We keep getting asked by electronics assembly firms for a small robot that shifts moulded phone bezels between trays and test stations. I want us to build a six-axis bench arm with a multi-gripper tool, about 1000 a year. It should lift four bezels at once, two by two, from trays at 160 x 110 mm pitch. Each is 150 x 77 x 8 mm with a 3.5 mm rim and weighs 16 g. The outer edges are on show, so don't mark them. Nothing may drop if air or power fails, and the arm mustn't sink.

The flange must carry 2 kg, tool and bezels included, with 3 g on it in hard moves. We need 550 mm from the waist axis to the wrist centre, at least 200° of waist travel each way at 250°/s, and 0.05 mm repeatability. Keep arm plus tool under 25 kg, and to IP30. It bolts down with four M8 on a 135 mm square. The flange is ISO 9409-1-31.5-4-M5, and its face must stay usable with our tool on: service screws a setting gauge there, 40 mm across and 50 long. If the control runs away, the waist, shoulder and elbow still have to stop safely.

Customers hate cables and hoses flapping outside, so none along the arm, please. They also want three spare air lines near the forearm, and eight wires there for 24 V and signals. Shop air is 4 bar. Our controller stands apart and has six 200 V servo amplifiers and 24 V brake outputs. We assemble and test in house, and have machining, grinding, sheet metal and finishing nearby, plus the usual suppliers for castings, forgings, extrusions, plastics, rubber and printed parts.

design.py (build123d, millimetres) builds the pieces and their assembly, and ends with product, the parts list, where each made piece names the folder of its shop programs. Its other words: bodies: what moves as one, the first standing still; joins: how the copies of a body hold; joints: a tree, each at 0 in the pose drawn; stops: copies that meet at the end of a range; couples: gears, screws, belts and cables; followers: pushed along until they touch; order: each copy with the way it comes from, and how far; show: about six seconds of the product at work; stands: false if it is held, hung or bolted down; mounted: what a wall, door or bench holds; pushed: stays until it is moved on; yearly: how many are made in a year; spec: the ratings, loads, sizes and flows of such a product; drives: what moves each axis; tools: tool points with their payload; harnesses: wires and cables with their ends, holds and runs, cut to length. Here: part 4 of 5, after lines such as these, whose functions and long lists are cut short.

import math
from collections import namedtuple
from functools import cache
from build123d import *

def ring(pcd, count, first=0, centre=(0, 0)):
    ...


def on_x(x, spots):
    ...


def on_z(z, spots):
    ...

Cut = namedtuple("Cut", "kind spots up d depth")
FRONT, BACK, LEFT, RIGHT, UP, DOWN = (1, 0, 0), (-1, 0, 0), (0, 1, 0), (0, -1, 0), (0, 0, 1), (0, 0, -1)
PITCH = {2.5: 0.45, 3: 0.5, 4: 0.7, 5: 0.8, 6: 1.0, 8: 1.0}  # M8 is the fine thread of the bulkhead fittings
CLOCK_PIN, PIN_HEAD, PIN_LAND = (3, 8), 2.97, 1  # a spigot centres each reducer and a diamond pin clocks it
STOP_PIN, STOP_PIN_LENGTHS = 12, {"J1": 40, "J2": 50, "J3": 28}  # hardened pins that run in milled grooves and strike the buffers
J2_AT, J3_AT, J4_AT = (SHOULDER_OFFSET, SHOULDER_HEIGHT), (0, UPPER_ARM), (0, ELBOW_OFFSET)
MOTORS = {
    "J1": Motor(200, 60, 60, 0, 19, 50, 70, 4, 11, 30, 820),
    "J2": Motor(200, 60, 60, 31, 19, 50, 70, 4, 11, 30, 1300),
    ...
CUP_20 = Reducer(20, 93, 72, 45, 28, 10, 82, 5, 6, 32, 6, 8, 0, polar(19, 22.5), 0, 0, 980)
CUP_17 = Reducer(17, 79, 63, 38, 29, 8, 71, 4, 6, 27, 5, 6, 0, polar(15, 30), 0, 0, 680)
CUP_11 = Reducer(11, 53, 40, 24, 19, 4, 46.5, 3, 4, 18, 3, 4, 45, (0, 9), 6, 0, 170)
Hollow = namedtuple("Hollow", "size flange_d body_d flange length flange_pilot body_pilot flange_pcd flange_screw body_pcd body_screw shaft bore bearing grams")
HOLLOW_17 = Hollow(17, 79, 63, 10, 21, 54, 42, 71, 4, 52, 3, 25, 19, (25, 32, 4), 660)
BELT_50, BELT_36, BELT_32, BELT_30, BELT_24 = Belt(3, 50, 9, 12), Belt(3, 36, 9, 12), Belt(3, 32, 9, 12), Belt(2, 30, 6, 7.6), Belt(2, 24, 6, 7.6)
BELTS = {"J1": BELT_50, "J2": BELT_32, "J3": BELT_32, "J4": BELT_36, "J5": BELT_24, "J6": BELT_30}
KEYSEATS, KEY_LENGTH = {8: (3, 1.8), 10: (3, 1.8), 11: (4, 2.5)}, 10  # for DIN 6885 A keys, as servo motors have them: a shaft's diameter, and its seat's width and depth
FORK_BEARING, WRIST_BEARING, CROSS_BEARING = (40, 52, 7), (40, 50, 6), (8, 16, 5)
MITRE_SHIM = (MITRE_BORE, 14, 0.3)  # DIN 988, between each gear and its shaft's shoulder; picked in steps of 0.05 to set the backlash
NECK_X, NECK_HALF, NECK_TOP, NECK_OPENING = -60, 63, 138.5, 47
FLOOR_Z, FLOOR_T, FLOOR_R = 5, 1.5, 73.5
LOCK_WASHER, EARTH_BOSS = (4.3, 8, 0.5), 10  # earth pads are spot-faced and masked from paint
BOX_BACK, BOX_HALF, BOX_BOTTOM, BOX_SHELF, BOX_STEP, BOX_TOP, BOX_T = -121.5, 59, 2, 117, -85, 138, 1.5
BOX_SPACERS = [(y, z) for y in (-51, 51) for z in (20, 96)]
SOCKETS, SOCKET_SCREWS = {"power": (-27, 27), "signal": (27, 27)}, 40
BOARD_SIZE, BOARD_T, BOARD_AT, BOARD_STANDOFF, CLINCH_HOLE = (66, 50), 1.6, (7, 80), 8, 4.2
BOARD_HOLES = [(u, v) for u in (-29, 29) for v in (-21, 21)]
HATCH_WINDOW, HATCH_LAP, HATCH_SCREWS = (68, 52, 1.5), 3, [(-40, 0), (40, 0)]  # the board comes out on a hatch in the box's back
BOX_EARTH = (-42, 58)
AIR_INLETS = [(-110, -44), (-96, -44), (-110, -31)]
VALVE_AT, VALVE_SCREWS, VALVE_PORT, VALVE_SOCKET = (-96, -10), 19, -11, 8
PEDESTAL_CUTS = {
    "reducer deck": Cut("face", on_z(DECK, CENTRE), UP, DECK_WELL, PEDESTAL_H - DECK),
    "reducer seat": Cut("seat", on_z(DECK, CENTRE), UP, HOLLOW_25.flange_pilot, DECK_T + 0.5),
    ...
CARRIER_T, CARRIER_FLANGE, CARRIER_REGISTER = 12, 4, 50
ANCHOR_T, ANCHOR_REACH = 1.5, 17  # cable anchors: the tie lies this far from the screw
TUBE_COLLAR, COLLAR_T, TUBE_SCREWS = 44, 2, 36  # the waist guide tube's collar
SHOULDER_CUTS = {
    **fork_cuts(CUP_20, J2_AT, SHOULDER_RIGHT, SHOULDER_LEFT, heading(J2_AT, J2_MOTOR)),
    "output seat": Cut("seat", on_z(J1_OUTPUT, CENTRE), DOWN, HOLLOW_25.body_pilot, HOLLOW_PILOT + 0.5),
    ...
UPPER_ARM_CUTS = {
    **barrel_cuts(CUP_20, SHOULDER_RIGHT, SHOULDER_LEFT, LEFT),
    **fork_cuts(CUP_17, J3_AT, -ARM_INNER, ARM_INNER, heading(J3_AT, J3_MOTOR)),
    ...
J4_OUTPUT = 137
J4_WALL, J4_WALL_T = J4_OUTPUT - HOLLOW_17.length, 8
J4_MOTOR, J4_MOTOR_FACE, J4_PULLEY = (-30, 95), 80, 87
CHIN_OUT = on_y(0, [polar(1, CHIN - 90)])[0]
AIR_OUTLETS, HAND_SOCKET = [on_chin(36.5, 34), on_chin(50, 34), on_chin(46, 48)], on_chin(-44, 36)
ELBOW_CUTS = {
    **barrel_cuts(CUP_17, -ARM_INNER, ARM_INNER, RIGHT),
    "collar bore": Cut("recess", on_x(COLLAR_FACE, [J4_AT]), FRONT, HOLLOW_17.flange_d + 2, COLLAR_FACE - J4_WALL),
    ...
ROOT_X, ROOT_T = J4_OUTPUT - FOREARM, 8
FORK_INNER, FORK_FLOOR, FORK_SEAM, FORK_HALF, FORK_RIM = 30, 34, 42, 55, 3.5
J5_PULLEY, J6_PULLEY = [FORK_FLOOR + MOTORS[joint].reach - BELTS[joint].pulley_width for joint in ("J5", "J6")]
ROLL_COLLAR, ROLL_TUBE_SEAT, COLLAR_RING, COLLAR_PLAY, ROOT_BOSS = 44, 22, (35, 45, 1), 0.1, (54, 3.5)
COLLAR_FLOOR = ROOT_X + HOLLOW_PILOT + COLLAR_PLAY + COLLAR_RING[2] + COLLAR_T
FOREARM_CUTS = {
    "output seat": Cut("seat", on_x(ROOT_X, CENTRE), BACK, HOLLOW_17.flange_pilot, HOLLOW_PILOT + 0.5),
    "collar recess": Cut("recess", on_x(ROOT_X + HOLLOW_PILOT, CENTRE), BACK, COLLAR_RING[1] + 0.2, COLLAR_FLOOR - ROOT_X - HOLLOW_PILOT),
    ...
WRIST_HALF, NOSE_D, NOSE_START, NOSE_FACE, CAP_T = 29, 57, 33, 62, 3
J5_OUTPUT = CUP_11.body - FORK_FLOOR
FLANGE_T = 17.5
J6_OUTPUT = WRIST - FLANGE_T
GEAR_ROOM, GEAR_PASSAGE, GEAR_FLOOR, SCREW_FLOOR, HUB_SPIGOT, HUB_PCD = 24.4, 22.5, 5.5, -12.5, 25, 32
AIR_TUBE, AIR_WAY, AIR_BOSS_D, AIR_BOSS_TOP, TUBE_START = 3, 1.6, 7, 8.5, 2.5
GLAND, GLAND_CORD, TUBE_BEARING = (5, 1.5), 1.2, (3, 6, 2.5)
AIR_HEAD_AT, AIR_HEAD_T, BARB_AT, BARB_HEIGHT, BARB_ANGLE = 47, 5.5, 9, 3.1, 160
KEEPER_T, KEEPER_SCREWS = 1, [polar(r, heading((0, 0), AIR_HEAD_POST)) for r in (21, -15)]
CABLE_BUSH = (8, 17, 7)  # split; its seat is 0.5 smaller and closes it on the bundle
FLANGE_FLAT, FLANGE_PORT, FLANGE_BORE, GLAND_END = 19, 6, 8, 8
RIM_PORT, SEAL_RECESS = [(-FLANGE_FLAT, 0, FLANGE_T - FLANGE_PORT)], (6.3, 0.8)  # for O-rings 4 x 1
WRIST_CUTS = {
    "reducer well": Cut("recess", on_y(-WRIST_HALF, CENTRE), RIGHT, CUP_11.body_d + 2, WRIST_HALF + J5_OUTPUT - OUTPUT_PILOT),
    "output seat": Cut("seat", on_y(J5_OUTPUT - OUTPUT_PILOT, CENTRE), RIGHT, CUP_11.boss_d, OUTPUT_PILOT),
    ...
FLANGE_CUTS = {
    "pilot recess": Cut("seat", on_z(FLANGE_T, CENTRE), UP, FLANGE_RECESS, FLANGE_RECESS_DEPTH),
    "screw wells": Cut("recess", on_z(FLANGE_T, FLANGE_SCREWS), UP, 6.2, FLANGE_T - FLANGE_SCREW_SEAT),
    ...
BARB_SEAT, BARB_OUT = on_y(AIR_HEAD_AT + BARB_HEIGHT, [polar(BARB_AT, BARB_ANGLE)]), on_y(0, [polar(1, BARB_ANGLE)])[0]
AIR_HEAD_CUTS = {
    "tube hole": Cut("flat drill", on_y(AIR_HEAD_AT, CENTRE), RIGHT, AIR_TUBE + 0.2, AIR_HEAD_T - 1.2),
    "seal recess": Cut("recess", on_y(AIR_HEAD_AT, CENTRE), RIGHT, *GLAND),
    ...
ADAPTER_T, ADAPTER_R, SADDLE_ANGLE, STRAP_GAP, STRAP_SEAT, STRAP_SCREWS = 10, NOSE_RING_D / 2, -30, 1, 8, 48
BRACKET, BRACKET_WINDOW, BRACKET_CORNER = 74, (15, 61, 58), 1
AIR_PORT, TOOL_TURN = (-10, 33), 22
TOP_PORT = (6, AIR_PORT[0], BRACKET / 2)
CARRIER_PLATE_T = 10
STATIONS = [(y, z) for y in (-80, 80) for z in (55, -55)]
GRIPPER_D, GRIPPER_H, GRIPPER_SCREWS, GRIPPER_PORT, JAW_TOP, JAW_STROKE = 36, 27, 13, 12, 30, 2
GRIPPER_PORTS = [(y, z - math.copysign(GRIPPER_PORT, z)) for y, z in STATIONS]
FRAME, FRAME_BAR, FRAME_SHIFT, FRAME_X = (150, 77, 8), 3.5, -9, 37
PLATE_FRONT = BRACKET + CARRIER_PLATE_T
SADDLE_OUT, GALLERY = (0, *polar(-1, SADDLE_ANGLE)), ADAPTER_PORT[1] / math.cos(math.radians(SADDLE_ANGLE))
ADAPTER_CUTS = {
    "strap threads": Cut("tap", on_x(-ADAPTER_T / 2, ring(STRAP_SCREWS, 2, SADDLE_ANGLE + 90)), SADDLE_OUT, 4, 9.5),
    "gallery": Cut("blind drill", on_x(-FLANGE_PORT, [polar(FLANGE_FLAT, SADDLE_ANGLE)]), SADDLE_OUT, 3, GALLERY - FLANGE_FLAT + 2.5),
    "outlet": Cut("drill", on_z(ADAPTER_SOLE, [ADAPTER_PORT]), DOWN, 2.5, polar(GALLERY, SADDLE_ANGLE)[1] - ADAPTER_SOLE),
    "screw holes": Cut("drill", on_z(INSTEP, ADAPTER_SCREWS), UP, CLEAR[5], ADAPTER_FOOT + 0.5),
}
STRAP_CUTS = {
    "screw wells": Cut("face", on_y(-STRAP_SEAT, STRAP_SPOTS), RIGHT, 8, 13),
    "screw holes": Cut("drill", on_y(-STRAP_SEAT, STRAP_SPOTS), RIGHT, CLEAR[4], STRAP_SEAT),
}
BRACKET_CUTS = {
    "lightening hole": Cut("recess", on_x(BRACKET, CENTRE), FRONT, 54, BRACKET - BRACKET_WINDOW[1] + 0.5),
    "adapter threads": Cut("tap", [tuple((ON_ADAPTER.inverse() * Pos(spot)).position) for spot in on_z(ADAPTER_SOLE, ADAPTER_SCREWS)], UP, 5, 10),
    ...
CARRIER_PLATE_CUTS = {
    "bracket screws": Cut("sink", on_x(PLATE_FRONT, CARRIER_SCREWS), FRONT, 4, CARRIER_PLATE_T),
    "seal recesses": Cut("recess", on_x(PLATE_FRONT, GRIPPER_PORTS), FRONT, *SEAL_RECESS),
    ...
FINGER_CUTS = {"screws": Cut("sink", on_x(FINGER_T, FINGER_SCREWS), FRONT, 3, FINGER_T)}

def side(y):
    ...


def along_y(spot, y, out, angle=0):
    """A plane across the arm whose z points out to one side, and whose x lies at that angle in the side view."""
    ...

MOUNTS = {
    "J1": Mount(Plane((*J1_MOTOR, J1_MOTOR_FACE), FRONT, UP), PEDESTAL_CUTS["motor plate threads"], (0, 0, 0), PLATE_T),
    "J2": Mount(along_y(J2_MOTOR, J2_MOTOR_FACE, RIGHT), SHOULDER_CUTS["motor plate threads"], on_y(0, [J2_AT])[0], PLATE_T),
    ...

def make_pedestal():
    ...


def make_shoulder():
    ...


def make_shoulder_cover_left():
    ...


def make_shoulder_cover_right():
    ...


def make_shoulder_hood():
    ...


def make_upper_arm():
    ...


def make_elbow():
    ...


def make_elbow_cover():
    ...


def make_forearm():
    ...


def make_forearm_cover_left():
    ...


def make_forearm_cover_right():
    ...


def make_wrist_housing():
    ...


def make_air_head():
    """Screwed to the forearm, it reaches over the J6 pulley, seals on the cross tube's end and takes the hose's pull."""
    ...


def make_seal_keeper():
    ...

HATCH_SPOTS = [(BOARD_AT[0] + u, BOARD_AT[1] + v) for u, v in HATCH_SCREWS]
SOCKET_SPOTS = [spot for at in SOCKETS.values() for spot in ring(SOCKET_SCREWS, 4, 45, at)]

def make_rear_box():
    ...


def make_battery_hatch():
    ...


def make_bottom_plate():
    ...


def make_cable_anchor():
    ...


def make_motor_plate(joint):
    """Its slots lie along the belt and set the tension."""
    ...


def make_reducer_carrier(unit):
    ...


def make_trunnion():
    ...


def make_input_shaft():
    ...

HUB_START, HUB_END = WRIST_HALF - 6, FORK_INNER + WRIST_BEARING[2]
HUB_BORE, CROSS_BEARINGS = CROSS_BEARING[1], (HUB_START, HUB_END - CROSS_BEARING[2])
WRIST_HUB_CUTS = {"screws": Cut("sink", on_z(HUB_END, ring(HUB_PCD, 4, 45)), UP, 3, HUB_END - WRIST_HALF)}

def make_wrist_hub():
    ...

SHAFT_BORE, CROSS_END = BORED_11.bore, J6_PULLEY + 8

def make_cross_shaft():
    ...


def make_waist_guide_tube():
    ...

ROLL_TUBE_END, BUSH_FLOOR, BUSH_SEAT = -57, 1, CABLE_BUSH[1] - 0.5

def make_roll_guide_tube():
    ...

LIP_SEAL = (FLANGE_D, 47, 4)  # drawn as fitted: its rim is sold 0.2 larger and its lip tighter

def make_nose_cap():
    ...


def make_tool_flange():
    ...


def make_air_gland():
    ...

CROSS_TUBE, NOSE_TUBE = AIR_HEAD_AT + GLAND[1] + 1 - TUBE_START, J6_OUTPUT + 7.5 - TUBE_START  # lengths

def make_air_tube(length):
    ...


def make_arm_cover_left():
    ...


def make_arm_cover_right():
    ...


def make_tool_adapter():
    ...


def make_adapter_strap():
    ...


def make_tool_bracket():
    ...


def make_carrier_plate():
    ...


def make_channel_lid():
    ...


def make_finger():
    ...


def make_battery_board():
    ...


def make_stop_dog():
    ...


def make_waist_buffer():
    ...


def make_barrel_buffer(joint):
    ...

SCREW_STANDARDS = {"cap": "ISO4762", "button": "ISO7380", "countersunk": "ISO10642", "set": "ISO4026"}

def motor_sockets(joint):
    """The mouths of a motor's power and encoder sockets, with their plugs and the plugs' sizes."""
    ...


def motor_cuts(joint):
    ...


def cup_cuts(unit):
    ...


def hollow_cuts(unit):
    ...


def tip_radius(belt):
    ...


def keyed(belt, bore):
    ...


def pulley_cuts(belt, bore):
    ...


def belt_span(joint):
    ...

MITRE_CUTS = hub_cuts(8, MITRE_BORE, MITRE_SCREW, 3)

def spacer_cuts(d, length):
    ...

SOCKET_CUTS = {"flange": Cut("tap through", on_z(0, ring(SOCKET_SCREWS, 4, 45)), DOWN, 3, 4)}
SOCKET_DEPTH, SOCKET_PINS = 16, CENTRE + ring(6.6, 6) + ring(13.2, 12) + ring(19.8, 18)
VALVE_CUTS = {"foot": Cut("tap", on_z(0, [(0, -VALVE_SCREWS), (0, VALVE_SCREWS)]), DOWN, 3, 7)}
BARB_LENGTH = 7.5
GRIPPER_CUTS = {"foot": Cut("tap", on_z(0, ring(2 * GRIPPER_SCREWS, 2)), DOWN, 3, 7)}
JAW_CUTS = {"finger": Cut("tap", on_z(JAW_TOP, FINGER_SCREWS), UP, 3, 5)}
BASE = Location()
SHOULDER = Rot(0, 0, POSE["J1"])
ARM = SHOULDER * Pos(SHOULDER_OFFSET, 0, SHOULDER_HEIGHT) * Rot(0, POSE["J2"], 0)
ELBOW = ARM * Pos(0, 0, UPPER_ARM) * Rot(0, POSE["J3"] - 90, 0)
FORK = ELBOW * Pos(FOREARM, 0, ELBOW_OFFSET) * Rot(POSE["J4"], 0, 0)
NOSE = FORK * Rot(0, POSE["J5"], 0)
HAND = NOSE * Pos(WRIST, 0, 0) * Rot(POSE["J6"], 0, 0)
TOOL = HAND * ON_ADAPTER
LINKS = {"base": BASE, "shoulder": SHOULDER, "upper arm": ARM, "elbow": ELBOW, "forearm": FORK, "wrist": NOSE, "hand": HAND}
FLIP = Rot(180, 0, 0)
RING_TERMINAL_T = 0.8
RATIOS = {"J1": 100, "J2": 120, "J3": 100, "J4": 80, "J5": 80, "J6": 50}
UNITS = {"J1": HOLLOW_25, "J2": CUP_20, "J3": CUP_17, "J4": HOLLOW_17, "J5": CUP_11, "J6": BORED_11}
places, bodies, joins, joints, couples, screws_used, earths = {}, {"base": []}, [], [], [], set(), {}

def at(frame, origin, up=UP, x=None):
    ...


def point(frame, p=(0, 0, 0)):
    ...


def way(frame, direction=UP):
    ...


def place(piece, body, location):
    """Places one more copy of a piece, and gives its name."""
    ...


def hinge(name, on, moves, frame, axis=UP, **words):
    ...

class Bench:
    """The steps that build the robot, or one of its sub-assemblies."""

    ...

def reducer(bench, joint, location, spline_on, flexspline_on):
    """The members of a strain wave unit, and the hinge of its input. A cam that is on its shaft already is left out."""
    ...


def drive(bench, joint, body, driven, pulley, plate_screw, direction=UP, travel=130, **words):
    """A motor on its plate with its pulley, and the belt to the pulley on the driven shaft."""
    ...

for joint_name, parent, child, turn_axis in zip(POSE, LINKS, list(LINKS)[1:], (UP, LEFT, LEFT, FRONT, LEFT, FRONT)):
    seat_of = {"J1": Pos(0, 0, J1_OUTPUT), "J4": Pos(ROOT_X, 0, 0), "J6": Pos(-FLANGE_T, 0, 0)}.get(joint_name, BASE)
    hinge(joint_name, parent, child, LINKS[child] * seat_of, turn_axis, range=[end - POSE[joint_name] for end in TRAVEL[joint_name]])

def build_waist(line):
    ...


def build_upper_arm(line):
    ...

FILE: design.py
def build_nose(bench, housing):
    bench.fit("Nose air tube", "wrist", at(NOSE, (TUBE_START, 0, 0), FRONT, LEFT), travel=80, press=housing)
    aside = Bench("J6 reducer")
    reducer(aside, "J6", at(NOSE, (J6_OUTPUT, 0, 0), BACK, LEFT), "wrist", "hand")
    flange = at(HAND, (-FLANGE_T, 0, 0), FRONT, SADDLE_OUT)
    places["J6 flexspline"] = [flange * FLIP]
    aside.mitre_gear("J6 input", at(NOSE, (0, 0, 0), FRONT, DOWN))
    bench.mount(aside, NOSE, FRONT, 70)
    bench.screw("wrist", NOSE, WRIST_CUTS["nose threads"], "cap", 3, 10, CUP_11.flange, travel=40)
    bench.fit("Tube O-ring", "hand", flange * Pos(0, 0, GLAND_CORD / 2))
    aside = Bench("flange")
    aside.fit("Air gland", "hand", flange, DOWN, press=aside.fit("Tool flange", "hand", flange))
    aside.clock("hand", flange, FLANGE_CUTS["output pin hole"], "Tool flange-1", in_link=True)
    bench.mount(aside, flange)
    bench.screw("hand", flange, FLANGE_CUTS["screw holes"], "cap", 3, 16)
    aside, face = Bench("nose cap"), at(NOSE, (NOSE_FACE, 0, 0), FRONT)
    cap = aside.fit("Nose cap", "wrist", face, press=housing)
    aside.fit("Lip seal", "wrist", face * Pos(0, 0, 1.5 - LIP_SEAL[2]), DOWN, press=cap)
    bench.mount(aside, face)


def build_forearm(line):
    bench = Bench("forearm")
    casting = bench.fit("Forearm", "forearm", FORK)
    aside = Bench("wrist housing")
    housing = aside.fit("Wrist housing", "wrist", NOSE)
    aside.clock("wrist", NOSE, WRIST_CUTS["output pin hole"], housing, in_link=True)
    bench.mount(aside, NOSE, FRONT, 90)
    output = FORK * along_y((0, 0), J5_OUTPUT, RIGHT, 90).location
    aside = Bench("J5 reducer")
    reducer(aside, "J5", output, "forearm", "wrist")
    places["J5 flexspline"] = [NOSE * along_y((0, 0), J5_OUTPUT, RIGHT).location]
    pitch_pulley = aside.pulley("J5", "J5 input", output * Pos(0, 0, J5_PULLEY + J5_OUTPUT), CUP_11.shaft)
    bench.mount(aside, output)
    bench.screw("forearm", FORK, FOREARM_CUTS["reducer threads"], "button", 3, 8, CUP_11.flange)
    bench.screw("wrist", NOSE, WRIST_CUTS["output holes"], "cap", 3, 8, J5_OUTPUT - SCREW_FLOOR, travel=70)
    build_nose(bench, housing)
    across = at(NOSE, (0, 0, 0), LEFT, FRONT)
    bench.fit("Cross air tube", "wrist", across * Pos(0, 0, TUBE_START), travel=60, press=housing)
    aside = Bench("cross shaft unit")
    shaft = aside.fit("Cross shaft", "cross shaft", across)
    aside.bearing("Cross bearing", across * Pos(0, 0, CROSS_BEARINGS[0]), "cross shaft", "wrist", shaft)
    aside.fit("Cross sleeve", "cross shaft", across * Pos(0, 0, CROSS_BEARINGS[0] + CROSS_BEARING[2]))
    hub = aside.fit("Wrist hub", "wrist", across)
    aside.bearing("Cross bearing", across * Pos(0, 0, CROSS_BEARINGS[1]), "cross shaft", "wrist", shaft)
    aside.mitre_gear("cross shaft", across)
    aside.bearing("Wrist bearing", across * Pos(0, 0, FORK_INNER), "wrist", "forearm", hub)
    aside.fit("Cross spacer", "cross shaft", across * Pos(0, 0, HUB_END))
    roll_pulley = aside.pulley("J6", "cross shaft", across * Pos(0, 0, J6_PULLEY), CROSS_BEARING[0])
    aside.bearing("Tube bearing", across * Pos(0, 0, CROSS_END - TUBE_BEARING[2]), "wrist", "cross shaft", shaft, tight="outer", how="glue")  # retaining compound
    bench.mount(aside, across)
    bench.screw("wrist", across, WRIST_HUB_CUTS["screws"], "countersunk", 3, 12)
    hinge("cross shaft", "wrist", "cross shaft", across * Pos(0, 0, WRIST_HALF))
    couples.append({"follows": "cross shaft", "drive": "J6 input", "ratio": 1, "between": ["Mitre gear-2", "Mitre gear-1"]})
    root = at(FORK, (COLLAR_FLOOR - COLLAR_T, 0, 0), FRONT)
    aside = Bench("roll guide tube")
    tube = aside.fit("Roll guide tube", "forearm", root, press=casting)
    aside.fit("Cable bush", "forearm", root * Pos(0, 0, BUSH_FLOOR), press=tube)
    bench.mount(aside, root, DOWN)
    drive(bench, "J5", "forearm", "J5 input", pitch_pulley, ("button", 3, 8), travel=100)
    drive(bench, "J6", "forearm", "cross shaft", roll_pulley, ("button", 3, 8), travel=90)
    aside = Bench("air head")
    aside.fit("Air head", "forearm", FORK)
    underside = FORK * side(AIR_HEAD_AT).location
    aside.fit("Tube O-ring", "forearm", underside * Pos(0, 0, -GLAND[1] / 2))
    aside.fit("Seal keeper", "forearm", underside)
    aside.screw("forearm", FORK, AIR_HEAD_CUTS["keeper threads"], "button", 2.5, 5, KEEPER_T)
    aside.fit("Hose barb", "forearm", at(FORK, BARB_SEAT[0], BARB_OUT, LEFT) * Rot(0, 0, 90))
    bench.mount(aside, across)
    bench.screw("forearm", FORK, AIR_HEAD_CUTS["screw hole"], "button", 3, 12, FORK_SEAM - AIR_HEAD_AT - AIR_HEAD_T + AIR_HEAD_CUTS["screw well"].depth)
    bench.earth("forearm", FOREARM_CUTS["earth thread"], BACK)
    bench.fit("Collar ring", "forearm", root * FLIP, travel=70)
    aside, face = Bench("J4 reducer"), at(ELBOW, (J4_OUTPUT, *J4_AT), BACK, LEFT)
    reducer(aside, "J4", face, "elbow", "forearm")
    places["J4 flexspline"] = [at(FORK, (ROOT_X, 0, 0), BACK, LEFT)]
    aside.clock("forearm", FORK, FOREARM_CUTS["output pin hole"], "J4 flexspline-1")
    aside.clock("elbow", ELBOW, ELBOW_CUTS["roll reducer pin hole"], "J4 circular spline-1", (0, *J4_AT))
    bench.mount(aside, face, UP, 70)
    bench.screw("forearm", FORK, FOREARM_CUTS["output threads"], "cap", 4, 16, HOLLOW_17.flange)
    pulley = bench.pulley("J4", "J4 input", face * Pos(0, 0, J4_OUTPUT - J4_PULLEY - BELT_36.pulley_width), HOLLOW_17.shaft)
    line.mount(bench, ELBOW, FRONT, 70)
    line.screw("elbow", ELBOW, ELBOW_CUTS["roll reducer holes"], "cap", 3, 16, -J4_WALL_T, travel=200)
    drive(line, "J4", "elbow", "J4 input", pulley, ("cap", 4, 10), DOWN, 190)
    line.anchor("elbow", ELBOW_CUTS["anchor threads"], 0, BACK)
    line.anchor("elbow", ELBOW_CUTS["anchor threads"], 1, FRONT)
    line.put([place("Air union", "elbow", at(ELBOW, spot, CHIN_OUT)) for spot in AIR_OUTLETS], ELBOW, CHIN_OUT, 15)
    line.fit("Hand socket", "elbow", at(ELBOW, HAND_SOCKET, CHIN_OUT), travel=15)
    line.earth("elbow", ELBOW_CUTS["earth thread"], DOWN)


def build_rear_box(line):
    line.earth("upper arm", UPPER_ARM_CUTS["earth thread"], UP)
    line.earth("shoulder", SHOULDER_CUTS["earth thread"], RIGHT)
    line.earth("base", PEDESTAL_CUTS["anchor and earth threads"], (-0.8, -0.6, 0))
    line.put([place("Box spacer", "base", at(BASE, spot, BACK)) for spot in PEDESTAL_CUTS["spacer threads"].spots], BASE, BACK)
    bench, wall = Bench("rear box"), BOX_BACK + BOX_T
    box = bench.fit("Rear box", "base", BASE)
    for spot in on_x(wall, HATCH_SPOTS):
        bench.fit("Hatch nut", "base", at(BASE, spot, FRONT), travel=20, press=box)
    stud = at(BASE, (wall, *BOX_EARTH), FRONT, UP)
    bench.fit("Box earth stud", "base", stud * Pos(0, 0, -BOX_T), DOWN, press=box)
    bench.fit("Earth lock washer", "base", stud, travel=20)
    for name, spot in SOCKETS.items():
        bench.fit(f"{name.capitalize()} socket", "base", at(BASE, (wall, *spot), FRONT, LEFT), travel=70)
    bench.screw("base", BASE, Cut("drill", on_x(BOX_BACK, SOCKET_SPOTS), BACK, 3, BOX_T), "button", 3, 6)
    bench.fit("Earth nut", "base", stud * Pos(0, 0, LOCK_WASHER[2] + RING_TERMINAL_T), travel=20)
    bench.put([place("Air union", "base", Pos(*spot, BOX_SHELF)) for spot in AIR_INLETS], BASE)
    bench.put([place("Union nut", "base", Pos(*spot, BOX_SHELF - BOX_T) * FLIP) for spot in AIR_INLETS], BASE, DOWN, 20)
    bench.fit("Gripper valve", "base", Pos(*VALVE_AT, BOX_SHELF))
    bench.screw("base", Pos(*VALVE_AT, BOX_SHELF), VALVE_CUTS["foot"], "button", 3, 6, BOX_T)
    line.mount(bench, BASE, BACK, 80)
    line.screw("base", BASE, Cut("drill", on_x(BOX_BACK, BOX_SPACERS), BACK, 4, BOX_T), "button", 4, 8)


def close_covers(line):
    aside, outside = Bench("battery hatch"), at(BASE, (BOX_BACK - BOX_T, *BOARD_AT), FRONT, LEFT)
    hatch, board = aside.fit("Battery hatch", "base", outside), outside * Pos(0, 0, BOARD_STANDOFF)
    for spot in BOARD_HOLES:
        aside.fit("Board standoff", "base", outside * Pos(spot), DOWN, press=hatch)
    aside.fit("Battery board", "base", board)
    aside.screw("base", board, Cut("drill", on_z(BOARD_T, BOARD_HOLES), UP, 3, BOARD_T), "button", 3, 6)
    line.mount(aside, outside, DOWN)
    line.screw("base", outside, Cut("drill", on_z(0, HATCH_SCREWS), DOWN, 3, BOX_T), "button", 3, 6)
    line.fit("Bottom plate", "base", Pos(0, 0, FLOOR_Z - FLOOR_T), DOWN)
    line.screw("base", BASE, PEDESTAL_CUTS["floor threads"], "button", 4, 8, FLOOR_T)
    line.fit("Shoulder hood", "shoulder", SHOULDER, BACK, 130)
    line.screw("shoulder", SHOULDER, SHOULDER_CUTS["hood threads"], "cap", 4, 10, 3)
    for name, body, table, d, length in (("Shoulder", "shoulder", SHOULDER_CUTS, 3, 10), ("Arm", "upper arm", UPPER_ARM_CUTS, 3, 10), ("Forearm", "forearm", FOREARM_CUTS, 2.5, 8)):
        for hand, out in (("left", LEFT), ("right", RIGHT)):
            line.fit(f"{name} cover {hand}", body, LINKS[body], out)
            line.screw(body, LINKS[body], table[f"{hand} cover threads"], "cap", d, length, 3, travel=30)
    line.fit("Elbow cover", "elbow", ELBOW, (-0.5, 0, 1), 120)
    line.screw("elbow", ELBOW, ELBOW_CUTS["cover threads"], "cap", 3, 10, 3, travel=45)


def build_tool(line):
    squeeze, strap = SEAL_RECESS[1] / 2, HAND * Rot(SADDLE_ANGLE, 0, 0)
    line.fit("Port O-ring", "hand", at(strap, (-FLANGE_PORT, FLANGE_FLAT - squeeze, 0), LEFT), travel=20)
    aside = Bench("bracket")
    aside.fit("Tool bracket", "hand", TOOL)
    aside.screw("hand", TOOL, BRACKET_CUTS["plug thread"], "set", 4, 4)  # plugs the air hole, with thread sealant
    aside.fit("Port O-ring", "hand", at(TOOL, TOP_PORT) * Pos(0, 0, -squeeze))
    aside.fit("Port O-ring", "hand", at(TOOL, (BRACKET - squeeze, *AIR_PORT), FRONT))
    aside.fit("Tool adapter", "hand", HAND, clamp="Tool flange-1")
    aside.screw("hand", HAND, ADAPTER_CUTS["screw holes"], "cap", 5, 20)
    line.mount(aside, strap, LEFT)
    line.fit("Adapter strap", "hand", strap, RIGHT, clamp="Tool flange-1")
    line.screw("hand", strap, STRAP_CUTS["screw holes"], "cap", 4, 16)
    aside = Bench("gripper plate")
    plate = aside.fit("Carrier plate", "hand", TOOL)
    aside.fit("Channel lid", "hand", at(TOOL, (BRACKET, 0, 0), FRONT, LEFT), DOWN, glue=plate)
    for k, ((y, z), port) in enumerate(zip(STATIONS, GRIPPER_PORTS), 1):
        aside.fit("Port O-ring", "hand", at(TOOL, (PLATE_FRONT - squeeze, *port), FRONT))
        foot = at(TOOL, (PLATE_FRONT, y, z), FRONT, LEFT if z > 0 else RIGHT)
        jaws = {f"gripper {k}": foot, f"gripper {k} second jaw": foot * Rot(0, 0, 180)}
        aside.put([place("Gripper body", "hand", foot)] + [place("Gripper jaw", name, slide) for name, slide in jaws.items()], foot)
        aside.screw("hand", foot, GRIPPER_CUTS["foot"], "cap", 3, 12, CARRIER_PLATE_T - 3.5)
        for name, slide in jaws.items():
            finger = slide * Pos(0, 0, JAW_TOP) * Plane.YZ.location.inverse()
            aside.fit("Finger", name, finger, FRONT)
            aside.screw(name, finger, FINGER_CUTS["screws"], "countersunk", 3, 10)
            # The frame stops the jaw 1 mm short of the gripper's own end, so that the spring presses; the range ends at the frame
            joints.append({"name": name, "type": "slide", "on": "hand", "moves": name, "at": point(slide, (0, 10, 21)), "axis": way(slide, LEFT), "range": [-JAW_STROKE, 0]})
        couples.append({"follows": f"gripper {k} second jaw", "drive": f"gripper {k}", "ratio": 1, "between": [f"Gripper jaw-{2 * k}", f"Gripper jaw-{2 * k - 1}"], "unit": True})
    line.mount(aside, TOOL, FRONT)
    line.screw("hand", TOOL, CARRIER_PLATE_CUTS["bracket screws"], "countersunk", 4, 20)
    for k, (y, z) in enumerate(STATIONS):  # each frame is loaded with its gripper's jaws drawn in
        jaws = [j for j in joints if j["name"].startswith(f"gripper {k + 1}")]
        drawn_in = {copy: [-JAW_STROKE * v for v in jaw["axis"]] for jaw in jaws for copy in bodies[jaw["name"]]}
        line.put([place("Frame", "hand", at(TOOL, (PLATE_FRONT + FRAME_X, y + FRAME_SHIFT, z), FRONT, LEFT))], TOOL, FRONT, aside=drawn_in)


main_line = Bench()
STRIKER = build_waist(main_line)
build_upper_arm(main_line)
build_forearm(main_line)
build_rear_box(main_line)
close_covers(main_line)
build_tool(main_line)


# ================================================================ wiring
# The controller stands in a cabinet of its own. Its two-channel stop circuit halts the axes under power, then cuts the six amplifiers and the brake supply and shorts the windings.
# Motors: three phases of 200 V and earth from each amplifier, through the power socket; 1.5 A for J1 and J2, 0.8 A for J3 and J4, 0.5 A for J5 and J6.
# Brakes of J2 to J6: 24 V, 0.3 A each, from the controller's brake outputs, beside their motors' wires.
# Encoders: 5 V, 0.5 A in all, and a serial pair each, through the signal socket and the battery board, whose cell backs them up with 3.3 V.
# Each serial pair is twisted and screened; its drain wire has a pin in every plug, and is earthed in the controller. Its cores are doubled back in the board plug's crimps.
# Earth: a wire of its own runs from the power socket to a twin-crimp ring terminal on each of the five castings; 0.08 ohm to the forearm.
# Gripper valve and hand socket: 24 V, 0.5 A from the controller's hand outputs and inputs, through the signal socket.
# Air: 4 bar from the valve to the grippers, and three spare lines from the rear box to the elbow.
# No multicore cable crosses a joint: fine-stranded single wires and the thin serial pairs lie loose and greased between the ties, so that each twists by itself.
# On the axes they take 1400 degrees a metre at J1 and 1160 at J4; the serial pairs bear 1500, the earth wire 1700, and the others 3400 or more.
# Plug pairs part the rear box and the forearm from the arm, and let the belts of J1 and J4 be changed. No two in one place have the same housing.
MOTOR_AMPS = {"J1": 1.5, "J2": 1.5, "J3": 0.8, "J4": 0.8, "J5": 0.5, "J6": 0.5}
MOTOR_LINKS = {"J1": BASE, "J2": SHOULDER, "J3": ARM, "J4": ELBOW, "J5": FORK, "J6": FORK}
ENCODER_PLUGS = {"J1": ["J2", "J3", "J4", "J5", "J6"], "J3": ["J1"]}  # the board's connectors, and the axes that they serve
CONTROLLER_PINS = ["+5V", "GND"] * 2 + [f"{joint}_{line}" for joint in MOTORS for line in "AB"] + ["SCREEN"] * 2
HAND_PINS = ["+24V", "0V", "IN1", "IN2", "IN3", "IN4", "OUT1", "OUT2"]
COLOURS = {"+5V": "red", "GND": "black", "VBAT": "orange", "B": "violet", "SCREEN": "green", "+24V": "brown", "0V": "blue",
           "U": "red", "V": "white", "W": "black", "PE": "green-yellow", "BRAKE+": "yellow", "BRAKE-": "blue"}
BOND, PLUG_BOND = "AWG16 PTFE flex green-yellow", "AWG18 PTFE flex green-yellow"
ARM_LAID, BOX_ON = earths["base"][0], "@rear box"
FOREARM_BOND = "J6 power pair.8"


def motor_nets(joint):
    return [f"{joint}_{phase}" for phase in "UVW"] + ["PE"] + [f"{joint}_BRAKE{pole}" for pole in "+-" if MOTORS[joint].brake]


def encoder_nets(joint):
    return ["+5V", "GND", "VBAT", f"{joint}_A", f"{joint}_B", "SCREEN"]


# Plug pairs: their kind, the link and place where they lie, the way to the arm's harness, and the other harness
Pair = namedtuple("Pair", "by body at out other")
PAIRS = {
    "main axes": Pair("Micro-Fit 2x7", "base", (-66, -38.5, 19), FRONT, "Power leads"),
    "wrist axes": Pair("Micro-Fit 2x9", "base", (-66, -38.5, 47), FRONT, "Power leads"),
    "hand lines": Pair("Micro-Fit 2x4", "base", (-78, 38, 32), FRONT, "Signal leads"),
    "hand socket": Pair("DF11 8", "elbow", (10, -41, 58), BACK, "Hand leads"),
    "J5 power pair": Pair("Micro-Fit 2x3", "elbow", (-16, 44, 62), BACK, "Forearm"),
    "J6 power pair": Pair("Micro-Fit 2x4", "elbow", (-16, 44, 75.5), BACK, "Forearm"),
    "J5 encoder pair": Pair("DF11 6", "elbow", (-16, 56, 69), BACK, "Forearm"),
    "J6 encoder pair": Pair("DF11 10", "elbow", (-10, 56, 81), BACK, "Forearm"),
    "hose coupling": Pair("fitting", "elbow", (-16, 46, 53), BACK, "Forearm"),
}
POWER_PAIRS = {"main axes": ["J2", "J3"], "wrist axes": ["J4", "J5", "J6"]}  # six pins each; the earth bond takes pin 13 of the first


def end_on(copy, by, frame, origin=(0, 0, 0), out=UP, **words):
    return {"on": copy, "by": by, "at": point(frame, origin), "out": way(frame, out), **words}


def pair_ends(harness):
    """That harness's halves of the plug pairs."""
    ends = {}
    for name, pair in PAIRS.items():
        if harness in ("Arm", pair.other):
            frame, ours = LINKS[pair.body], harness == "Arm"
            ends[name] = {"by": pair.by, "body": pair.body, "at": point(frame, pair.at), "out": way(frame, tuple(Vector(pair.out) * (1 if ours else -1))), "row": way(frame),
                          "mates": f"{pair.other if ours else 'Arm'}.{name}", "after": BOX_ON if pair.body == "base" else ARM_LAID}
            if pair.body == "elbow" and not ours and pair.by != "fitting":  # the crimped contacts pass the roll guide tube, or the hand socket's thread, first
                ends[name]["fitted_in_place"] = True
    return ends


def motor_end(joint, name, **words):
    mouth, plug, _, _ = motor_sockets(joint)[name]
    frame = MOTOR_LINKS[joint] * MOUNTS[joint].plane.location * mouth.location
    piece = "motor stator" if name == "power" and MOTORS[joint].square < 30 else "encoder"
    return end_on(f"{joint} {piece}-1", plug, frame, row=way(frame, FRONT), **words)


def motor_ends(*axes):
    return {f"{joint} {name}": motor_end(joint, name) for joint in axes for name in ("power", "encoder")}


def earth_ends(*links):
    return {f"{link} earth": end_on(earths[link][0], "ring M4", earths[link][1], (0, 0, LOCK_WASHER[2]), FRONT, row=way(earths[link][1])) for link in links}


def panel_end(name, count):
    """The leads that come out of a panel socket's insulator."""
    frame = at(BASE, (BOX_BACK + BOX_T + SOCKET_DEPTH, *SOCKETS[name]), FRONT, LEFT)
    return end_on(f"{name.capitalize()} socket-1", "lead", frame, pins={str(k): point(frame, pin) for k, pin in enumerate(SOCKET_PINS[:count], 1)})


def tie(number, bundle, **words):
    """A cable tie round the tongue of that anchor, and a bundle of that diameter."""
    frame = places["Cable anchor"][number - 1]
    return {"tie": f"Cable anchor-{number}", "at": point(frame, (ANCHOR_REACH, 0, ANCHOR_T + bundle / 2 + 0.3)), "along": way(frame, FRONT), **words}


def led(frame, *spots):
    return [point(frame, spot) for spot in spots]


def colour(net):
    return COLOURS.get(net.split("_")[-1], "grey")


def amps(net):
    joint, _, line = net.rpartition("_")
    return MOTOR_AMPS[joint] if line in ("U", "V", "W") else {"PE": 0, "SCREEN": 0, "BRAKE+": 0.3, "BRAKE-": 0.3, "+24V": 0.5, "0V": 0.5, "+5V": 0.08, "GND": 0.08}.get(line, 0.02)


def cable(kind, d, nets, start, end, skip=0, first=1):
    """Its cores take the pins from the first on, after so many are skipped at its start."""
    return {"kind": kind, "d": d, "from": start, "to": end, "cores": [[net, str(skip + pin), str(pin), colour(net), amps(net)] for pin, net in enumerate(nets, first)]}

def single_wires(gauge, nets, start, end, skip=0):
    return [[net, f"{start}.{skip + pin}", f"{end}.{pin}", f"AWG{gauge} PTFE flex {colour(net)}", amps(net)] for pin, net in enumerate(nets, 1)]


def motor_wires(joint, *where):
    return single_wires(24 if MOTORS[joint].watts > 100 else 26, motor_nets(joint), *where)


def encoder_supply(joint, *where):
    return single_wires(28, encoder_nets(joint)[:3], *where)


def serial_pair(joint, *where):
    return cable("2x0.05 screened twisted-pair miniature PFA robot cable", 1.2, encoder_nets(joint)[3:], *where, first=4)


def hose(start, end):
    return {"kind": "PU hose 4x2.5", "d": 4, "from": start, "to": end}


def arm_harness():
    ends = pair_ends("Arm") | motor_ends("J2", "J3", "J4") | earth_ends("base", "shoulder", "upper arm", "elbow")
    ends |= {f"union {k}": end_on(f"Air union-{k}", "fitting", frame, (0, 0, -10), DOWN) for k, frame in enumerate(places["Air union"], 1)}
    ends |= {"board": {"board": "Battery board-1", "ref": "J1"}, "valve": end_on("Gripper valve-1", "fitting", places["Gripper valve"][0], (0, VALVE_PORT, -7), DOWN)}
    reach = {joint: " pair" * (MOTOR_LINKS[joint] is FORK) for joint in MOTORS}
    encoders = [(joint, "board", f"{joint} encoder{reach[joint]}", 6 * k) for k, joint in enumerate(ENCODER_PLUGS["J1"])]
    cables = [serial_pair(*line) for line in encoders] + [hose("valve", "hose coupling")] + [hose(f"union {k + 3}", f"union {k}") for k in (1, 2, 3)]
    wires = [wire for plug, served in POWER_PAIRS.items() for k, joint in enumerate(served) for wire in motor_wires(joint, plug, f"{joint} power{reach[joint]}", 6 * k)]
    wires += [wire for line in encoders for wire in encoder_supply(*line)] + single_wires(28, HAND_PINS, "hand lines", "hand socket")
    chain = ["main axes.13", "base earth.1", "shoulder earth.1", "upper arm earth.1", "elbow earth.1", FOREARM_BOND]
    wires += [["PE", start, end, BOND if "earth" in start and "earth" in end else PLUG_BOND, 0] for start, end in zip(chain, chain[1:])]
    holds = {"base": tie(1, 18), "signals": tie(2, 8), "J2 motor": tie(3, 7), "crossing": {"at": [-18, 8, 43], "along": list(LEFT)},
             "cheek": tie(4, 15), "arm low": tie(5, 16), "arm high": tie(6, 14), "elbow": tie(7, 14)}
    runs = [
        ["base", 71, "main axes"],
        ["base", 65, "wrist axes"],
        ["base", 173, [-40, -48, 60], [-62, -42, 68], [-90, -50, 54], [-110, -50, 74], "union 4"],
        ["base", 158, [-40, -50, 62], [-62, -42, 72], [-84, -50, 60], [-100, -50, 78], "union 5"],
        ["base", 176, [-40, -42, 58], [-62, -36, 66], [-88, -38, 52], [-106, -36, 72], "union 6"],
        ["base", 163, [-34, -44, 64], [-60, -37, 76], [-84, -35, 66], [-94, -24, 80], "valve"],
        ["base", 73, [-13, -46, 42], "crossing"],
        ["crossing", 54, "signals"],
        ["crossing", 52, "base earth"],
        ["signals", 122, [-58, 40, 44], [-80, 50, 48], [-78, 48, 72], [-86, 28, 72], "board"],
        ["signals", 37, "hand lines"],
        ["base", 485, [34, -48, 36], [58, -20, 20], [42, 2, 15], [10, 0, 19], [0, 0, 40], [0, 0, 92], [0, 0, 130], [0, 0, 166],
         *led(SHOULDER, (1, 0, 198), (3, 18, 219), (6, 50, 213), (16, 75, 203)), "cheek"],
        ["cheek", 148, *led(SHOULDER, (64, 86, 228), (80, 96, 212), (62, 105, 192), (26, 107, 194)), "J2 motor"],
        ["J2 motor", 58, "J2 encoder"],
        ["J2 motor", 65, "J2 power"],
        ["J2 motor", 85, *led(SHOULDER, (-20, 76, 198), (-28, 56, 186)), "shoulder earth"],
        ["cheek", 325, *led(SHOULDER, (64, 90, 236), (82, 94, 256), (94, 74, 269), (95, 46, 270)), *led(ARM, (-4, 20, 22), (-14, 22, 66), (-16, 56, 100), (-12, 88, 120)), "arm low"],
        ["arm low", 175, *led(ARM, (2, 98, 176), (22, 96, 172), (24, 92, 140), (10, 76, 110), (0, 54, 103)), "J3 power"],
        ["arm low", 190, *led(ARM, (2, 96, 180), (26, 92, 176), (29, 90, 140), (22, 74, 108), (13, 52, 99)), "J3 encoder"],
        ["arm low", 75, *led(ARM, (-16, 95, 180), (-30, 91, 188)), "upper arm earth"],
        ["arm low", 53, "arm high"],
        ["arm high", 235, *led(ARM, (-4, 97, 238), (0, 86, 260), (0, 62, 262)), *led(ELBOW, (14, 30, 2), (42, 12, 20), (32, 4, 46)), "elbow"],
        ["elbow", 115, *led(ELBOW, (-36, -8, 54), (-50, -26, 76)), "J4 power"],
        ["elbow", 105, *led(ELBOW, (-32, -4, 54), (-45, -16, 76)), "J4 encoder"],
        ["elbow", 95, *led(ELBOW, (-28, -10, 50), (-24, -36, 56)), "hand socket"],
        ["elbow", 160, *led(ELBOW, (-30, 14, 44), (-20, 36, 42), (20, 36, 42), (52, 36, 46)), "union 1"],
        ["elbow", 180, *led(ELBOW, (-34, 16, 42), (-22, 48, 38), (20, 50, 40), (50, 50, 48)), "union 2"],
        ["elbow", 180, *led(ELBOW, (-32, 16, 46), (-20, 42, 45), (20, 40, 46), (56, 42, 55)), "union 3"],
        ["elbow", 160, *led(ELBOW, (-22, 14, 50), (-10, 26, 50), (50, 28, 56), (78, 30, 66)), "elbow earth"],
        ["elbow", 96, *led(ELBOW, (-36, 10, 52), (-48, 30, 60)), "J5 power pair"],
        ["elbow", 100, *led(ELBOW, (-38, 10, 54), (-46, 30, 66)), "J6 power pair"],
        ["elbow", 110, *led(ELBOW, (-40, 12, 50), (-48, 40, 58)), "J5 encoder pair"],
        ["elbow", 130, *led(ELBOW, (-42, 12, 52), (-48, 40, 66)), "J6 encoder pair"],
        ["elbow", 88, *led(ELBOW, (-32, 8, 50), (-38, 32, 52)), "hose coupling"],
    ]
    return {"name": "Arm", "after": ARM_LAID, "ends": ends, "holds": holds, "runs": runs, "wires": wires, "cables": cables}


def forearm_harness():
    """It is threaded through its guide tube on the bench, where the split bush is closed round it, and goes in with the tube; each wrist motor is plugged as it enters its window."""
    ends = pair_ends("Forearm") | motor_ends("J5", "J6") | earth_ends("forearm") | {"barb": end_on("Hose barb-1", "fitting", places["Hose barb"][0], (0, 0, BARB_LENGTH))}
    wires, cables = [["PE", FOREARM_BOND, "forearm earth.1", PLUG_BOND, 0]], [hose("hose coupling", "barb")]
    for joint in ("J5", "J6"):
        power, encoder = [(joint, f"{joint} {name} pair", f"{joint} {name}") for name in ("power", "encoder")]
        wires += motor_wires(*power) + encoder_supply(*encoder)
        cables.append(serial_pair(*encoder))
    holds = {"elbow": tie(8, 9, after=ARM_LAID),
             "bush": {"by": "Cable bush-1", "at": point(places["Cable bush"][0], (0, 0, CABLE_BUSH[2] / 2)), "along": way(FORK, FRONT), "after": "Cable bush-1"}}
    runs = [[name, length, "elbow"] for name, length in zip(pair_ends("Forearm"), (47, 49, 52, 47, 58))] + [
        ["elbow", 420, *led(ELBOW, (62, 48, 70), (72, 44, 92), (52, 42, 114), (15, 42, 114), (-22, 38, 103), (-44, 22, 88), (-28, 3, 73), (20, 0, 70), (76, 0, 70), (110, 0, 70)), "bush"],
        ["bush", 130, *led(FORK, (-118, 2, 4), (-116, -4, 20), (-124, -18, 10)), "J5 power"],
        ["bush", 55, *led(FORK, (-112, 4, 4)), "J5 encoder"],
        ["bush", 85, *led(FORK, (-116, -6, 6), (-112, -6, 24), (-96, 8, 18)), "J6 power"],
        ["bush", 90, *led(FORK, (-112, -2, 14), (-92, -2, 26), (-78, -8, 24)), "J6 encoder"],
        ["bush", 113, *led(FORK, (-108, 14, 12), (-88, 27, 20), (-74, 38, 24)), "forearm earth"],
        ["bush", 154, *led(FORK, (-108, 12, 10), (-88, 27, 17), (-76, 39, 21), (-60, 46, 22), (-35, 47.5, 15)), "barb"],
    ]
    return {"name": "Forearm", "after": "Roll guide tube-1", "ends": ends, "holds": holds, "runs": runs, "wires": wires, "cables": cables}


def power_leads():
    leads = [(net, f"J1 power.{pin}") for pin, net in enumerate(motor_nets("J1"), 1)]
    leads += [(net, f"{plug}.{pin}") for plug, served in POWER_PAIRS.items() for pin, net in enumerate(sum(map(motor_nets, served), []), 1)]
    wires = [[net, f"socket.{pin}", end, f"AWG24 PTFE {colour(net)}", amps(net)] for pin, (net, end) in enumerate(leads, 1)]
    wires += [["PE", f"socket.{pin}", end, PLUG_BOND, 0] for pin, end in enumerate(("main axes.13", "stud.1"), len(leads) + 1)]
    stud = at(BASE, (BOX_BACK + BOX_T, *BOX_EARTH), FRONT, UP)
    ends = pair_ends("Power leads") | {"socket": panel_end("power", len(wires)), "J1 power": motor_end("J1", "power", after=BOX_ON),
                                       "stud": end_on("Box earth stud-1", "ring M4", stud, (0, 0, LOCK_WASHER[2]), FRONT, row=list(FRONT))}
    runs = [{"via": ["socket", 37, "main axes"], "cover": "sleeve"},
            {"via": ["socket", 43, "wrist axes"], "cover": "sleeve"},
            {"via": ["socket", 110, [-84, -34, 32], [-56, -33, 32], [-26, -36, 20], "J1 power"], "cover": "sleeve"},
            ["socket", 95, [-94, -24, 44], [-102, -26, 66], [-113, -38, 84], "stud"]]
    return {"name": "Power leads", "after": "Earth nut-1", "ends": ends, "runs": runs, "wires": wires}


def signal_leads():
    leads = [(net, f"board.{pin}", 0.25 if pin < 5 else amps(net)) for pin, net in enumerate(CONTROLLER_PINS, 1)] + [("VALVE", "coil.1", 0.02), ("0V", "coil.2", 0.02)]
    leads += [(net, f"hand lines.{pin}", amps(net)) for pin, net in enumerate(HAND_PINS, 1)]
    wires = [[net, f"socket.{pin}", end, f"AWG28 PTFE {colour(net)}", current] for pin, (net, end, current) in enumerate(leads, 1)]
    ends = pair_ends("Signal leads") | {"socket": panel_end("signal", len(wires)), "board": {"board": "Battery board-1", "ref": "J2"},
                                        "coil": end_on("Gripper valve-1", "lead", places["Gripper valve"][0], (0, VALVE_SOCKET, -7), DOWN, row=list(LEFT), pitch=2)}
    runs = [{"via": ["socket", 105, [-92, 16, 22], [-92, -2, 24], [-90, -10, 46], "board"], "cover": "twisted"},
            ["socket", 100, [-92, 16, 40], [-90, 4, 60], [-96, -2, 88], "coil"], ["socket", 24, "hand lines"]]
    return {"name": "Signal leads", "after": "Gripper valve-1", "ends": ends, "runs": runs, "wires": wires}


def hand_leads():
    socket = places["Hand socket"][0]
    pins = {str(k): point(socket, spot) for k, spot in enumerate(on_z(-10, ring(5.8, len(HAND_PINS))), 1)}
    ends = pair_ends("Hand leads") | {"socket": end_on("Hand socket-1", "lead", socket, (0, 0, -10), DOWN, pins=pins)}
    wires = [[net, f"socket.{pin}", f"hand socket.{pin}", f"AWG28 PTFE {colour(net)}", amps(net)] for pin, net in enumerate(HAND_PINS, 1)]
    return {"name": "Hand leads", "after": "Hand socket-1", "ends": ends, "runs": [["socket", 70, "hand socket"]], "wires": wires}


def waist_encoder_cable():
    ends = {"board": {"board": "Battery board-1", "ref": "J3"}, "encoder": motor_end("J1", "encoder")}
    holds = {"spacer": {"tie": "Box spacer-3", "at": [-70, 45.3, 20], "along": list(FRONT), "after": "Box spacer-3"}}
    runs = [["board", 135, [-84, 36, 92], [-80, 52, 70], [-104, 52, 46], [-94, 47, 25], "spacer"], ["spacer", 72, [-30, 40, 16], "encoder"]]
    return {"name": "Waist encoder", "after": ARM_LAID, "ends": ends, "holds": holds, "runs": runs,
            "cables": [cable("5x0.08 screened twisted-pair robot cable", 3, encoder_nets("J1"), "board", "encoder")]}


harnesses = [forearm_harness(), hand_leads(), arm_harness(), waist_encoder_cable(), power_leads(), signal_leads()]


# ================================================================ parts list
def threads(cuts):
    """The tapped holes of a table of features."""
    return [{"male": False, "d": cut.d, "pitch": PITCH[cut.d], "from": list(spot), "to": list(Vector(spot) - Vector(cut.up) * cut.depth)}
            for cut in cuts.values() if cut.kind.startswith("tap") for spot in cut.spots]


def made(material, finish, *names):
    return {name: {"folder": name.lower().replace(" ", "_"), "material": material, "finish": finish} for name in names}


def bought(name, finish, grams, cuts=None, **words):
    return {"bought": name, "finish": finish, "grams": round(grams, 1), **({"threads": threads(cuts)} if cuts else {}), **words}


def drive_pieces(joint, unit):
    motor, belt, hollow = MOTORS[joint], BELTS[joint], isinstance(unit, Hollow)
    servo = f"{joint} AC servo motor 200 V {motor.watts} W, {motor.square} mm flange, with absolute encoder" + " and 24 V power-off brake" * bool(motor.brake)
    gear = f"{joint} strain wave reducer size {unit.size}, {RATIOS[joint]}:1, {'hollow hat' if hollow else 'cup'} type, with sealed crossed roller bearing"
    gear += ", high-torque series (CSG-20-120)" * (joint == "J2") + f" and {'hollow ' * bool(unit.bore)}input shaft in two ball bearings" * bool(unit.shaft)
    brake, shares = 0.25 * bool(motor.brake), (0.42, 0.39, 0.17) if hollow else (0.72, 0.17, 0.11)
    length = round(2 * math.hypot(*belt_span(joint)) / belt.pitch + belt.teeth) * belt.pitch
    return {
        f"{joint} motor stator": bought(servo, "black paint", (0.7 - brake) * motor.grams, motor_cuts(joint)),
        f"{joint} motor rotor": bought(servo, "steel", 0.22 * motor.grams),
        f"{joint} encoder": bought(servo, "#8c1c18 plastic", 0.08 * motor.grams),
        **({f"{joint} brake": bought(servo, "dark grey paint", brake * motor.grams)} if brake else {}),
        f"{joint} circular spline": bought(gear, "blackened steel", shares[0] * unit.grams, hollow and hollow_cuts(unit)),
        f"{joint} flexspline": bought(gear, "steel", shares[1] * unit.grams, not hollow and cup_cuts(unit)),
        f"{joint} wave generator": bought(gear, "steel", shares[2] * unit.grams),
        **{f"{joint} input bearing {name} ring": bought(gear, "steel", 0.005 * unit.grams) for name in ("inner", "outer") * hollow},
        f"{joint} belt": bought(f"toothed belt {length}-{belt.pitch}GT-{belt.width}, glass corded", "black rubber", length * belt.width / 400, material="rubber CR"),
    }


IVORY = "#e6e4cb paint"
PULLEYS = {"flanged": [(BELT_50, 35), (BELT_36, 25), (BELT_32, 10), (BELT_30, 8), (BELT_24, 6)], "plain": [(BELTS[joint], motor.shaft) for joint, motor in MOTORS.items()]}
BEARINGS = {"Fork bearing": "ball bearing 6808-2RS, 40 x 52 x 7", "Wrist bearing": "ball bearing 6708-2RS, 40 x 50 x 6", "Tube bearing": "ball bearing MR63-ZZ, 3 x 6 x 2.5",
            "Input bearing": "BEARING 6900", "Belt bearing": "BEARING 6000", "Cross bearing": "BEARING 688"}  # these three are 2RS as well, and keep the grease from the belts
GRIPPER = "parallel gripper, round body, single-acting air cylinder of bore 20, spring opened, jaws synchronised by rack and pinion"
SPACER_LENGTH = NECK_X - BOX_BACK - BOX_T
pieces = {
    **made("aluminium A356", IVORY, "Pedestal", "Shoulder", "Upper arm", "Elbow", "Forearm"),
    **made("aluminium 6061-T6", IVORY, "Wrist housing"),
    **made("PC-ABS", IVORY, "Shoulder hood", "Elbow cover", *[f"{link} cover {hand}" for link in ("Shoulder", "Arm", "Forearm") for hand in ("left", "right")]),
    **made("steel DC01", IVORY, "Rear box"),
    **made("steel DC01", "zinc steel", "Bottom plate", "Battery hatch", "Cable anchor", "Seal keeper", *[f"{joint} motor plate" for joint in MOTORS]),
    **made("aluminium 6061-T6", "aluminium", "J2 reducer carrier", "J3 reducer carrier", "Air head"),
    **made("TPU", "#c98a2b plastic", "Waist buffer", "Shoulder buffer", "Elbow buffer"),  # 50 Shore D at the waist, 70 Shore D at the shoulder and the elbow
    **made("aluminium 7075-T6", "aluminium", "Trunnion", "Wrist hub"),
    **made("alloy steel 42CrMo4", "blackened steel", "Input shaft", "Cross shaft", "Tool flange"),
    **made("steel C45", "blackened steel", "Stop dog"),
    **made("acetal (POM)", "white plastic", "Waist guide tube", "Roll guide tube", "Air gland"),
    **made("stainless steel 304", "stainless steel", "Cross air tube", "Nose air tube"),
    **made("aluminium 6061-T6", "#55505a anodised aluminium", "Nose cap", "Tool adapter", "Adapter strap"),
    **made("aluminium 6063-T6", "#a9a9a9 anodised aluminium", "Tool bracket"),
    **made("aluminium 6061-T6", "#77757a anodised aluminium", "Finger"),
    **made("aluminium 6061-T6", "#cc90cc anodised aluminium", "Carrier plate"),
    **made("aluminium 5052-H32", "#cc90cc anodised aluminium", "Channel lid"),
    **made("FR4", "green", "Battery board"),
    **{name: entry for joint, unit in UNITS.items() for name, entry in drive_pieces(joint, unit).items()},
    **{f"Pulley {belt.teeth}T bore {bore}": bought(f"{kind} timing pulley {belt.pitch}GT, {belt.teeth} teeth, bore {bore}" + " with keyway" * keyed(belt, bore), "aluminium",
                                                   0.0085 * (tip_radius(belt) ** 2 - bore ** 2 / 4) * belt.pulley_width, pulley_cuts(belt, bore)) for kind, sizes in PULLEYS.items() for belt, bore in sizes},
    **{f"{name} {ring_name} ring": {"bought": size, "finish": "steel"} for name, size in BEARINGS.items() for ring_name in ("inner", "outer")},
    **{f"M{d}x{length} {kind} screw": {"bought": f"{SCREW_STANDARDS[kind]} M{d}x{length}"} for kind, d, length in sorted(screws_used)},
    "Mitre gear": bought("mitre gear, module 1, 20 teeth, hardened, bore 8", "steel", 14, MITRE_CUTS),
    "Reducer O-ring": {"bought": f"ORING {CARRIER_REGISTER}x1.5"},
    "Port O-ring": {"bought": "ORING 4x1"},
    "Tube O-ring": {"bought": f"ORING {AIR_TUBE}x{GLAND_CORD}"},
    "Gear shim": bought("shim ring DIN 988, {} x {} x {}".format(*MITRE_SHIM), "steel", 0.2),
    "Collar ring": bought("shim ring DIN 988, {} x {} x {}".format(*COLLAR_RING), "steel", 4.9),
    **{f"Key {width}x{width}": bought(f"parallel key DIN 6885 A, {width} x {width} x {KEY_LENGTH}", "steel", 0.0073 * width ** 2 * KEY_LENGTH) for width, _ in KEYSEATS.values()},
    "Cam washer": bought("large washer ISO 7093, 4.3 x 12 x 1", "zinc steel", 0.8),
    "Clocking pin": bought("hardened diamond locating pin {} x {}, shank m6, head ground to {}".format(*CLOCK_PIN, PIN_HEAD), "steel", 0.4),
    **{name: bought(f"hardened pull dowel ISO 8735, {STOP_PIN} m6 x {length}", "steel", 0.85 * length)
       for name, length in zip(("Stop pin", "Shoulder stop pin", "Elbow stop pin"), STOP_PIN_LENGTHS.values())},
    "Blanking plug": bought("push-in blanking plug for an 8.5 hole", "black rubber", 0.4, material="rubber NBR"),
    "Hatch nut": {"bought": "CLINCH M3"},
    "Box earth stud": {"bought": "STUD M4x8"},
    "Earth nut": {"bought": "ISO4032 M4"},
    "Earth stud screw": {"bought": "ISO4762 M4x10"},
    "Earth lock washer": bought("toothed lock washer DIN 6798 A 4.3", "zinc steel", 0.1),
    "Board standoff": {"bought": f"STANDOFF M3x{BOARD_STANDOFF}"},
    "Lip seal": bought("radial lip seal 40 x 47 x 4", "black rubber", 4, material="rubber NBR"),
    "Input spacer": bought("inner ring spacer 10 x 13 x 1", "steel", 0.4),
    "Input sleeve": bought("ground inner ring spacer 10 x 13 x 2", "steel", 0.8),
    "Cross spacer": bought("inner ring spacer 8 x 10 x 1.4", "steel", 0.3),
    "Cross sleeve": bought("ground inner ring spacer 8 x 10 x 3", "steel", 0.7),
    "Cable bush": bought("split strain relief grommet {1} x {2}, bore {0}".format(*CABLE_BUSH), "black rubber", 1.5, material="rubber NBR"),
    "Bumper": bought("self-adhesive urethane bumper 13 x 2", "#e6e4cb plastic", 0.3, material="TPU"),
    "Stop pad": bought("self-adhesive urethane pad 46 x 14 x 2", "#cfcdb8 plastic", 1.5, material="TPU"),
    "Box spacer": bought("hexagon spacer M4 x 60, male and female", "zinc steel", 19,
                         threads=threads(spacer_cuts(4, SPACER_LENGTH)) + [{"male": True, "d": 4, "pitch": PITCH[4], "from": [0, 0, 0], "to": [0, 0, -6]}]),
    "Air union": bought("push-in bulkhead union for 4 mm hose, M8 x 1", "#3a383c plastic", 5, threads=[{"male": True, "d": 8, "pitch": PITCH[8], "from": [0, 0, 0], "to": [0, 0, -8]}]),
    "Hand socket": bought("M8 panel socket with leads, 8 pins, 30 V 1.5 A", "#3a383c plastic", 5, threads=[{"male": True, "d": 8, "pitch": PITCH[8], "from": [0, 0, 0], "to": [0, 0, -8]}]),
    "Union nut": bought("bulkhead nut M8 x 1", "nickel", 1, {"bore": Cut("tap through", [(0, 0, 3)], UP, 8, 3)}),
    "Power socket": bought("push-pull panel receptacle, 37 crimp contacts with leads, 250 V 5 A, key A", "black plastic", 30, SOCKET_CUTS),
    "Signal socket": bought("push-pull panel receptacle, 37 crimp contacts with leads, 250 V 5 A, key B", "black plastic", 30, SOCKET_CUTS),
    "Gripper valve": bought("3/2 solenoid valve 24 V 0.5 W on its sub-base, 7 bar", "#2a2a2c plastic", 55, VALVE_CUTS),
    "Hose barb": bought("barb fitting M3 with its seal, for 4 x 2.5 hose", "nickel", 0.7, threads=[{"male": True, "d": 3, "pitch": PITCH[3], "from": [0, 0, 0], "to": [0, 0, -3]}]),
    "Gripper body": bought(GRIPPER, "#d2d2d2 anodised aluminium", 70, GRIPPER_CUTS),
    "Gripper jaw": bought(GRIPPER, "blackened steel", 12, JAW_CUTS),
    "Frame": bought("workpiece: moulded bezel 150 x 77", "#3c3c24 plastic", 16, material="PC", prop=True),
}

# Rated and peak torque of each reducer in N m, and its axis's speed in degrees a second
RATINGS = {"J1": (47, 110, 300), "J2": (52, 113, 150), "J3": (24, 54, 300), "J4": (15, 29, 450), "J5": (5, 11, 450), "J6": (3.5, 8.3, 720)}
RATED_RPM, OVERLOAD, EFFICIENCY = 3000, 3, 0.7
GRIPPERS = [f"gripper {k}" for k in range(1, len(STATIONS) + 1)]


def axis_drive(joint):
    """An axis gives what its motor brings through the gearing, or what its reducer bears if that is less."""
    rated, peak, speed = RATINGS[joint]
    torque = MOTORS[joint].watts / (RATED_RPM * math.tau / 60) * RATIOS[joint] * EFFICIENCY
    return {"joint": joint, "by": [f"{joint} motor stator-1", f"{joint} motor rotor-1"], "rated": round(min(rated, torque), 1), "peak": round(min(peak, OVERLOAD * torque), 1),
            "speed": speed, "brake": bool(MOTORS[joint].brake), **({"with": "J5"} if joint == "J6" else {})}


def copies(piece, shape):
    return [location * shape for location in places[piece]]


if __name__ == "__main__":
    assembly = Compound(children=[
        *copies("Pedestal", make_pedestal()),  # Pedestal
        *copies("J1 motor plate", make_motor_plate("J1")),  # J1 motor plate
        *copies("Cable anchor", make_cable_anchor()),  # Cable anchor
        *copies("Stop dog", make_stop_dog()),  # Stop dog
        *copies("Waist buffer", make_waist_buffer()),  # Waist buffer
        *copies("Shoulder buffer", make_barrel_buffer("J2")),  # Shoulder buffer
        *copies("Elbow buffer", make_barrel_buffer("J3")),  # Elbow buffer
        *copies("Shoulder", make_shoulder()),  # Shoulder
        *copies("Waist guide tube", make_waist_guide_tube()),  # Waist guide tube
        *copies("Upper arm", make_upper_arm()),  # Upper arm
        *copies("J2 reducer carrier", make_reducer_carrier(CUP_20)),  # J2 reducer carrier
        *copies("Input shaft", make_input_shaft()),  # Input shaft
        *copies("Trunnion", make_trunnion()),  # Trunnion
        *copies("J2 motor plate", make_motor_plate("J2")),  # J2 motor plate
        *copies("Elbow", make_elbow()),  # Elbow
        *copies("J3 reducer carrier", make_reducer_carrier(CUP_17)),  # J3 reducer carrier
        *copies("J3 motor plate", make_motor_plate("J3")),  # J3 motor plate
        *copies("Forearm", make_forearm()),  # Forearm
        *copies("Wrist housing", make_wrist_housing()),  # Wrist housing
        *copies("Nose air tube", make_air_tube(NOSE_TUBE)),  # Nose air tube
        *copies("Air gland", make_air_gland()),  # Air gland
        *copies("Tool flange", make_tool_flange()),  # Tool flange
        *copies("Nose cap", make_nose_cap()),  # Nose cap
        *copies("Cross air tube", make_air_tube(CROSS_TUBE)),  # Cross air tube
        *copies("Air head", make_air_head()),  # Air head
        *copies("Seal keeper", make_seal_keeper()),  # Seal keeper
        *copies("Wrist hub", make_wrist_hub()),  # Wrist hub
        *copies("Cross shaft", make_cross_shaft()),  # Cross shaft
        *copies("J5 motor plate", make_motor_plate("J5")),  # J5 motor plate
        *copies("J6 motor plate", make_motor_plate("J6")),  # J6 motor plate
        *copies("Roll guide tube", make_roll_guide_tube()),  # Roll guide tube
        *copies("J4 motor plate", make_motor_plate("J4")),  # J4 motor plate
        *copies("Rear box", make_rear_box()),  # Rear box
        *copies("Battery hatch", make_battery_hatch()),  # Battery hatch
        *copies("Battery board", make_battery_board()),  # Battery board
        *copies("Bottom plate", make_bottom_plate()),  # Bottom plate
        *copies("Shoulder hood", make_shoulder_hood()),  # Shoulder hood
        *copies("Shoulder cover left", make_shoulder_cover_left()),  # Shoulder cover left
        *copies("Shoulder cover right", make_shoulder_cover_right()),  # Shoulder cover right
        *copies("Arm cover left", make_arm_cover_left()),  # Arm cover left
        *copies("Arm cover right", make_arm_cover_right()),  # Arm cover right
        *copies("Forearm cover left", make_forearm_cover_left()),  # Forearm cover left
        *copies("Forearm cover right", make_forearm_cover_right()),  # Forearm cover right
        *copies("Elbow cover", make_elbow_cover()),  # Elbow cover
        *copies("Tool adapter", make_tool_adapter()),  # Tool adapter
        *copies("Adapter strap", make_adapter_strap()),  # Adapter strap
        *copies("Tool bracket", make_tool_bracket()),  # Tool bracket
        *copies("Carrier plate", make_carrier_plate()),  # Carrier plate
        *copies("Channel lid", make_channel_lid()),  # Channel lid
        *copies("Finger", make_finger()),  # Finger
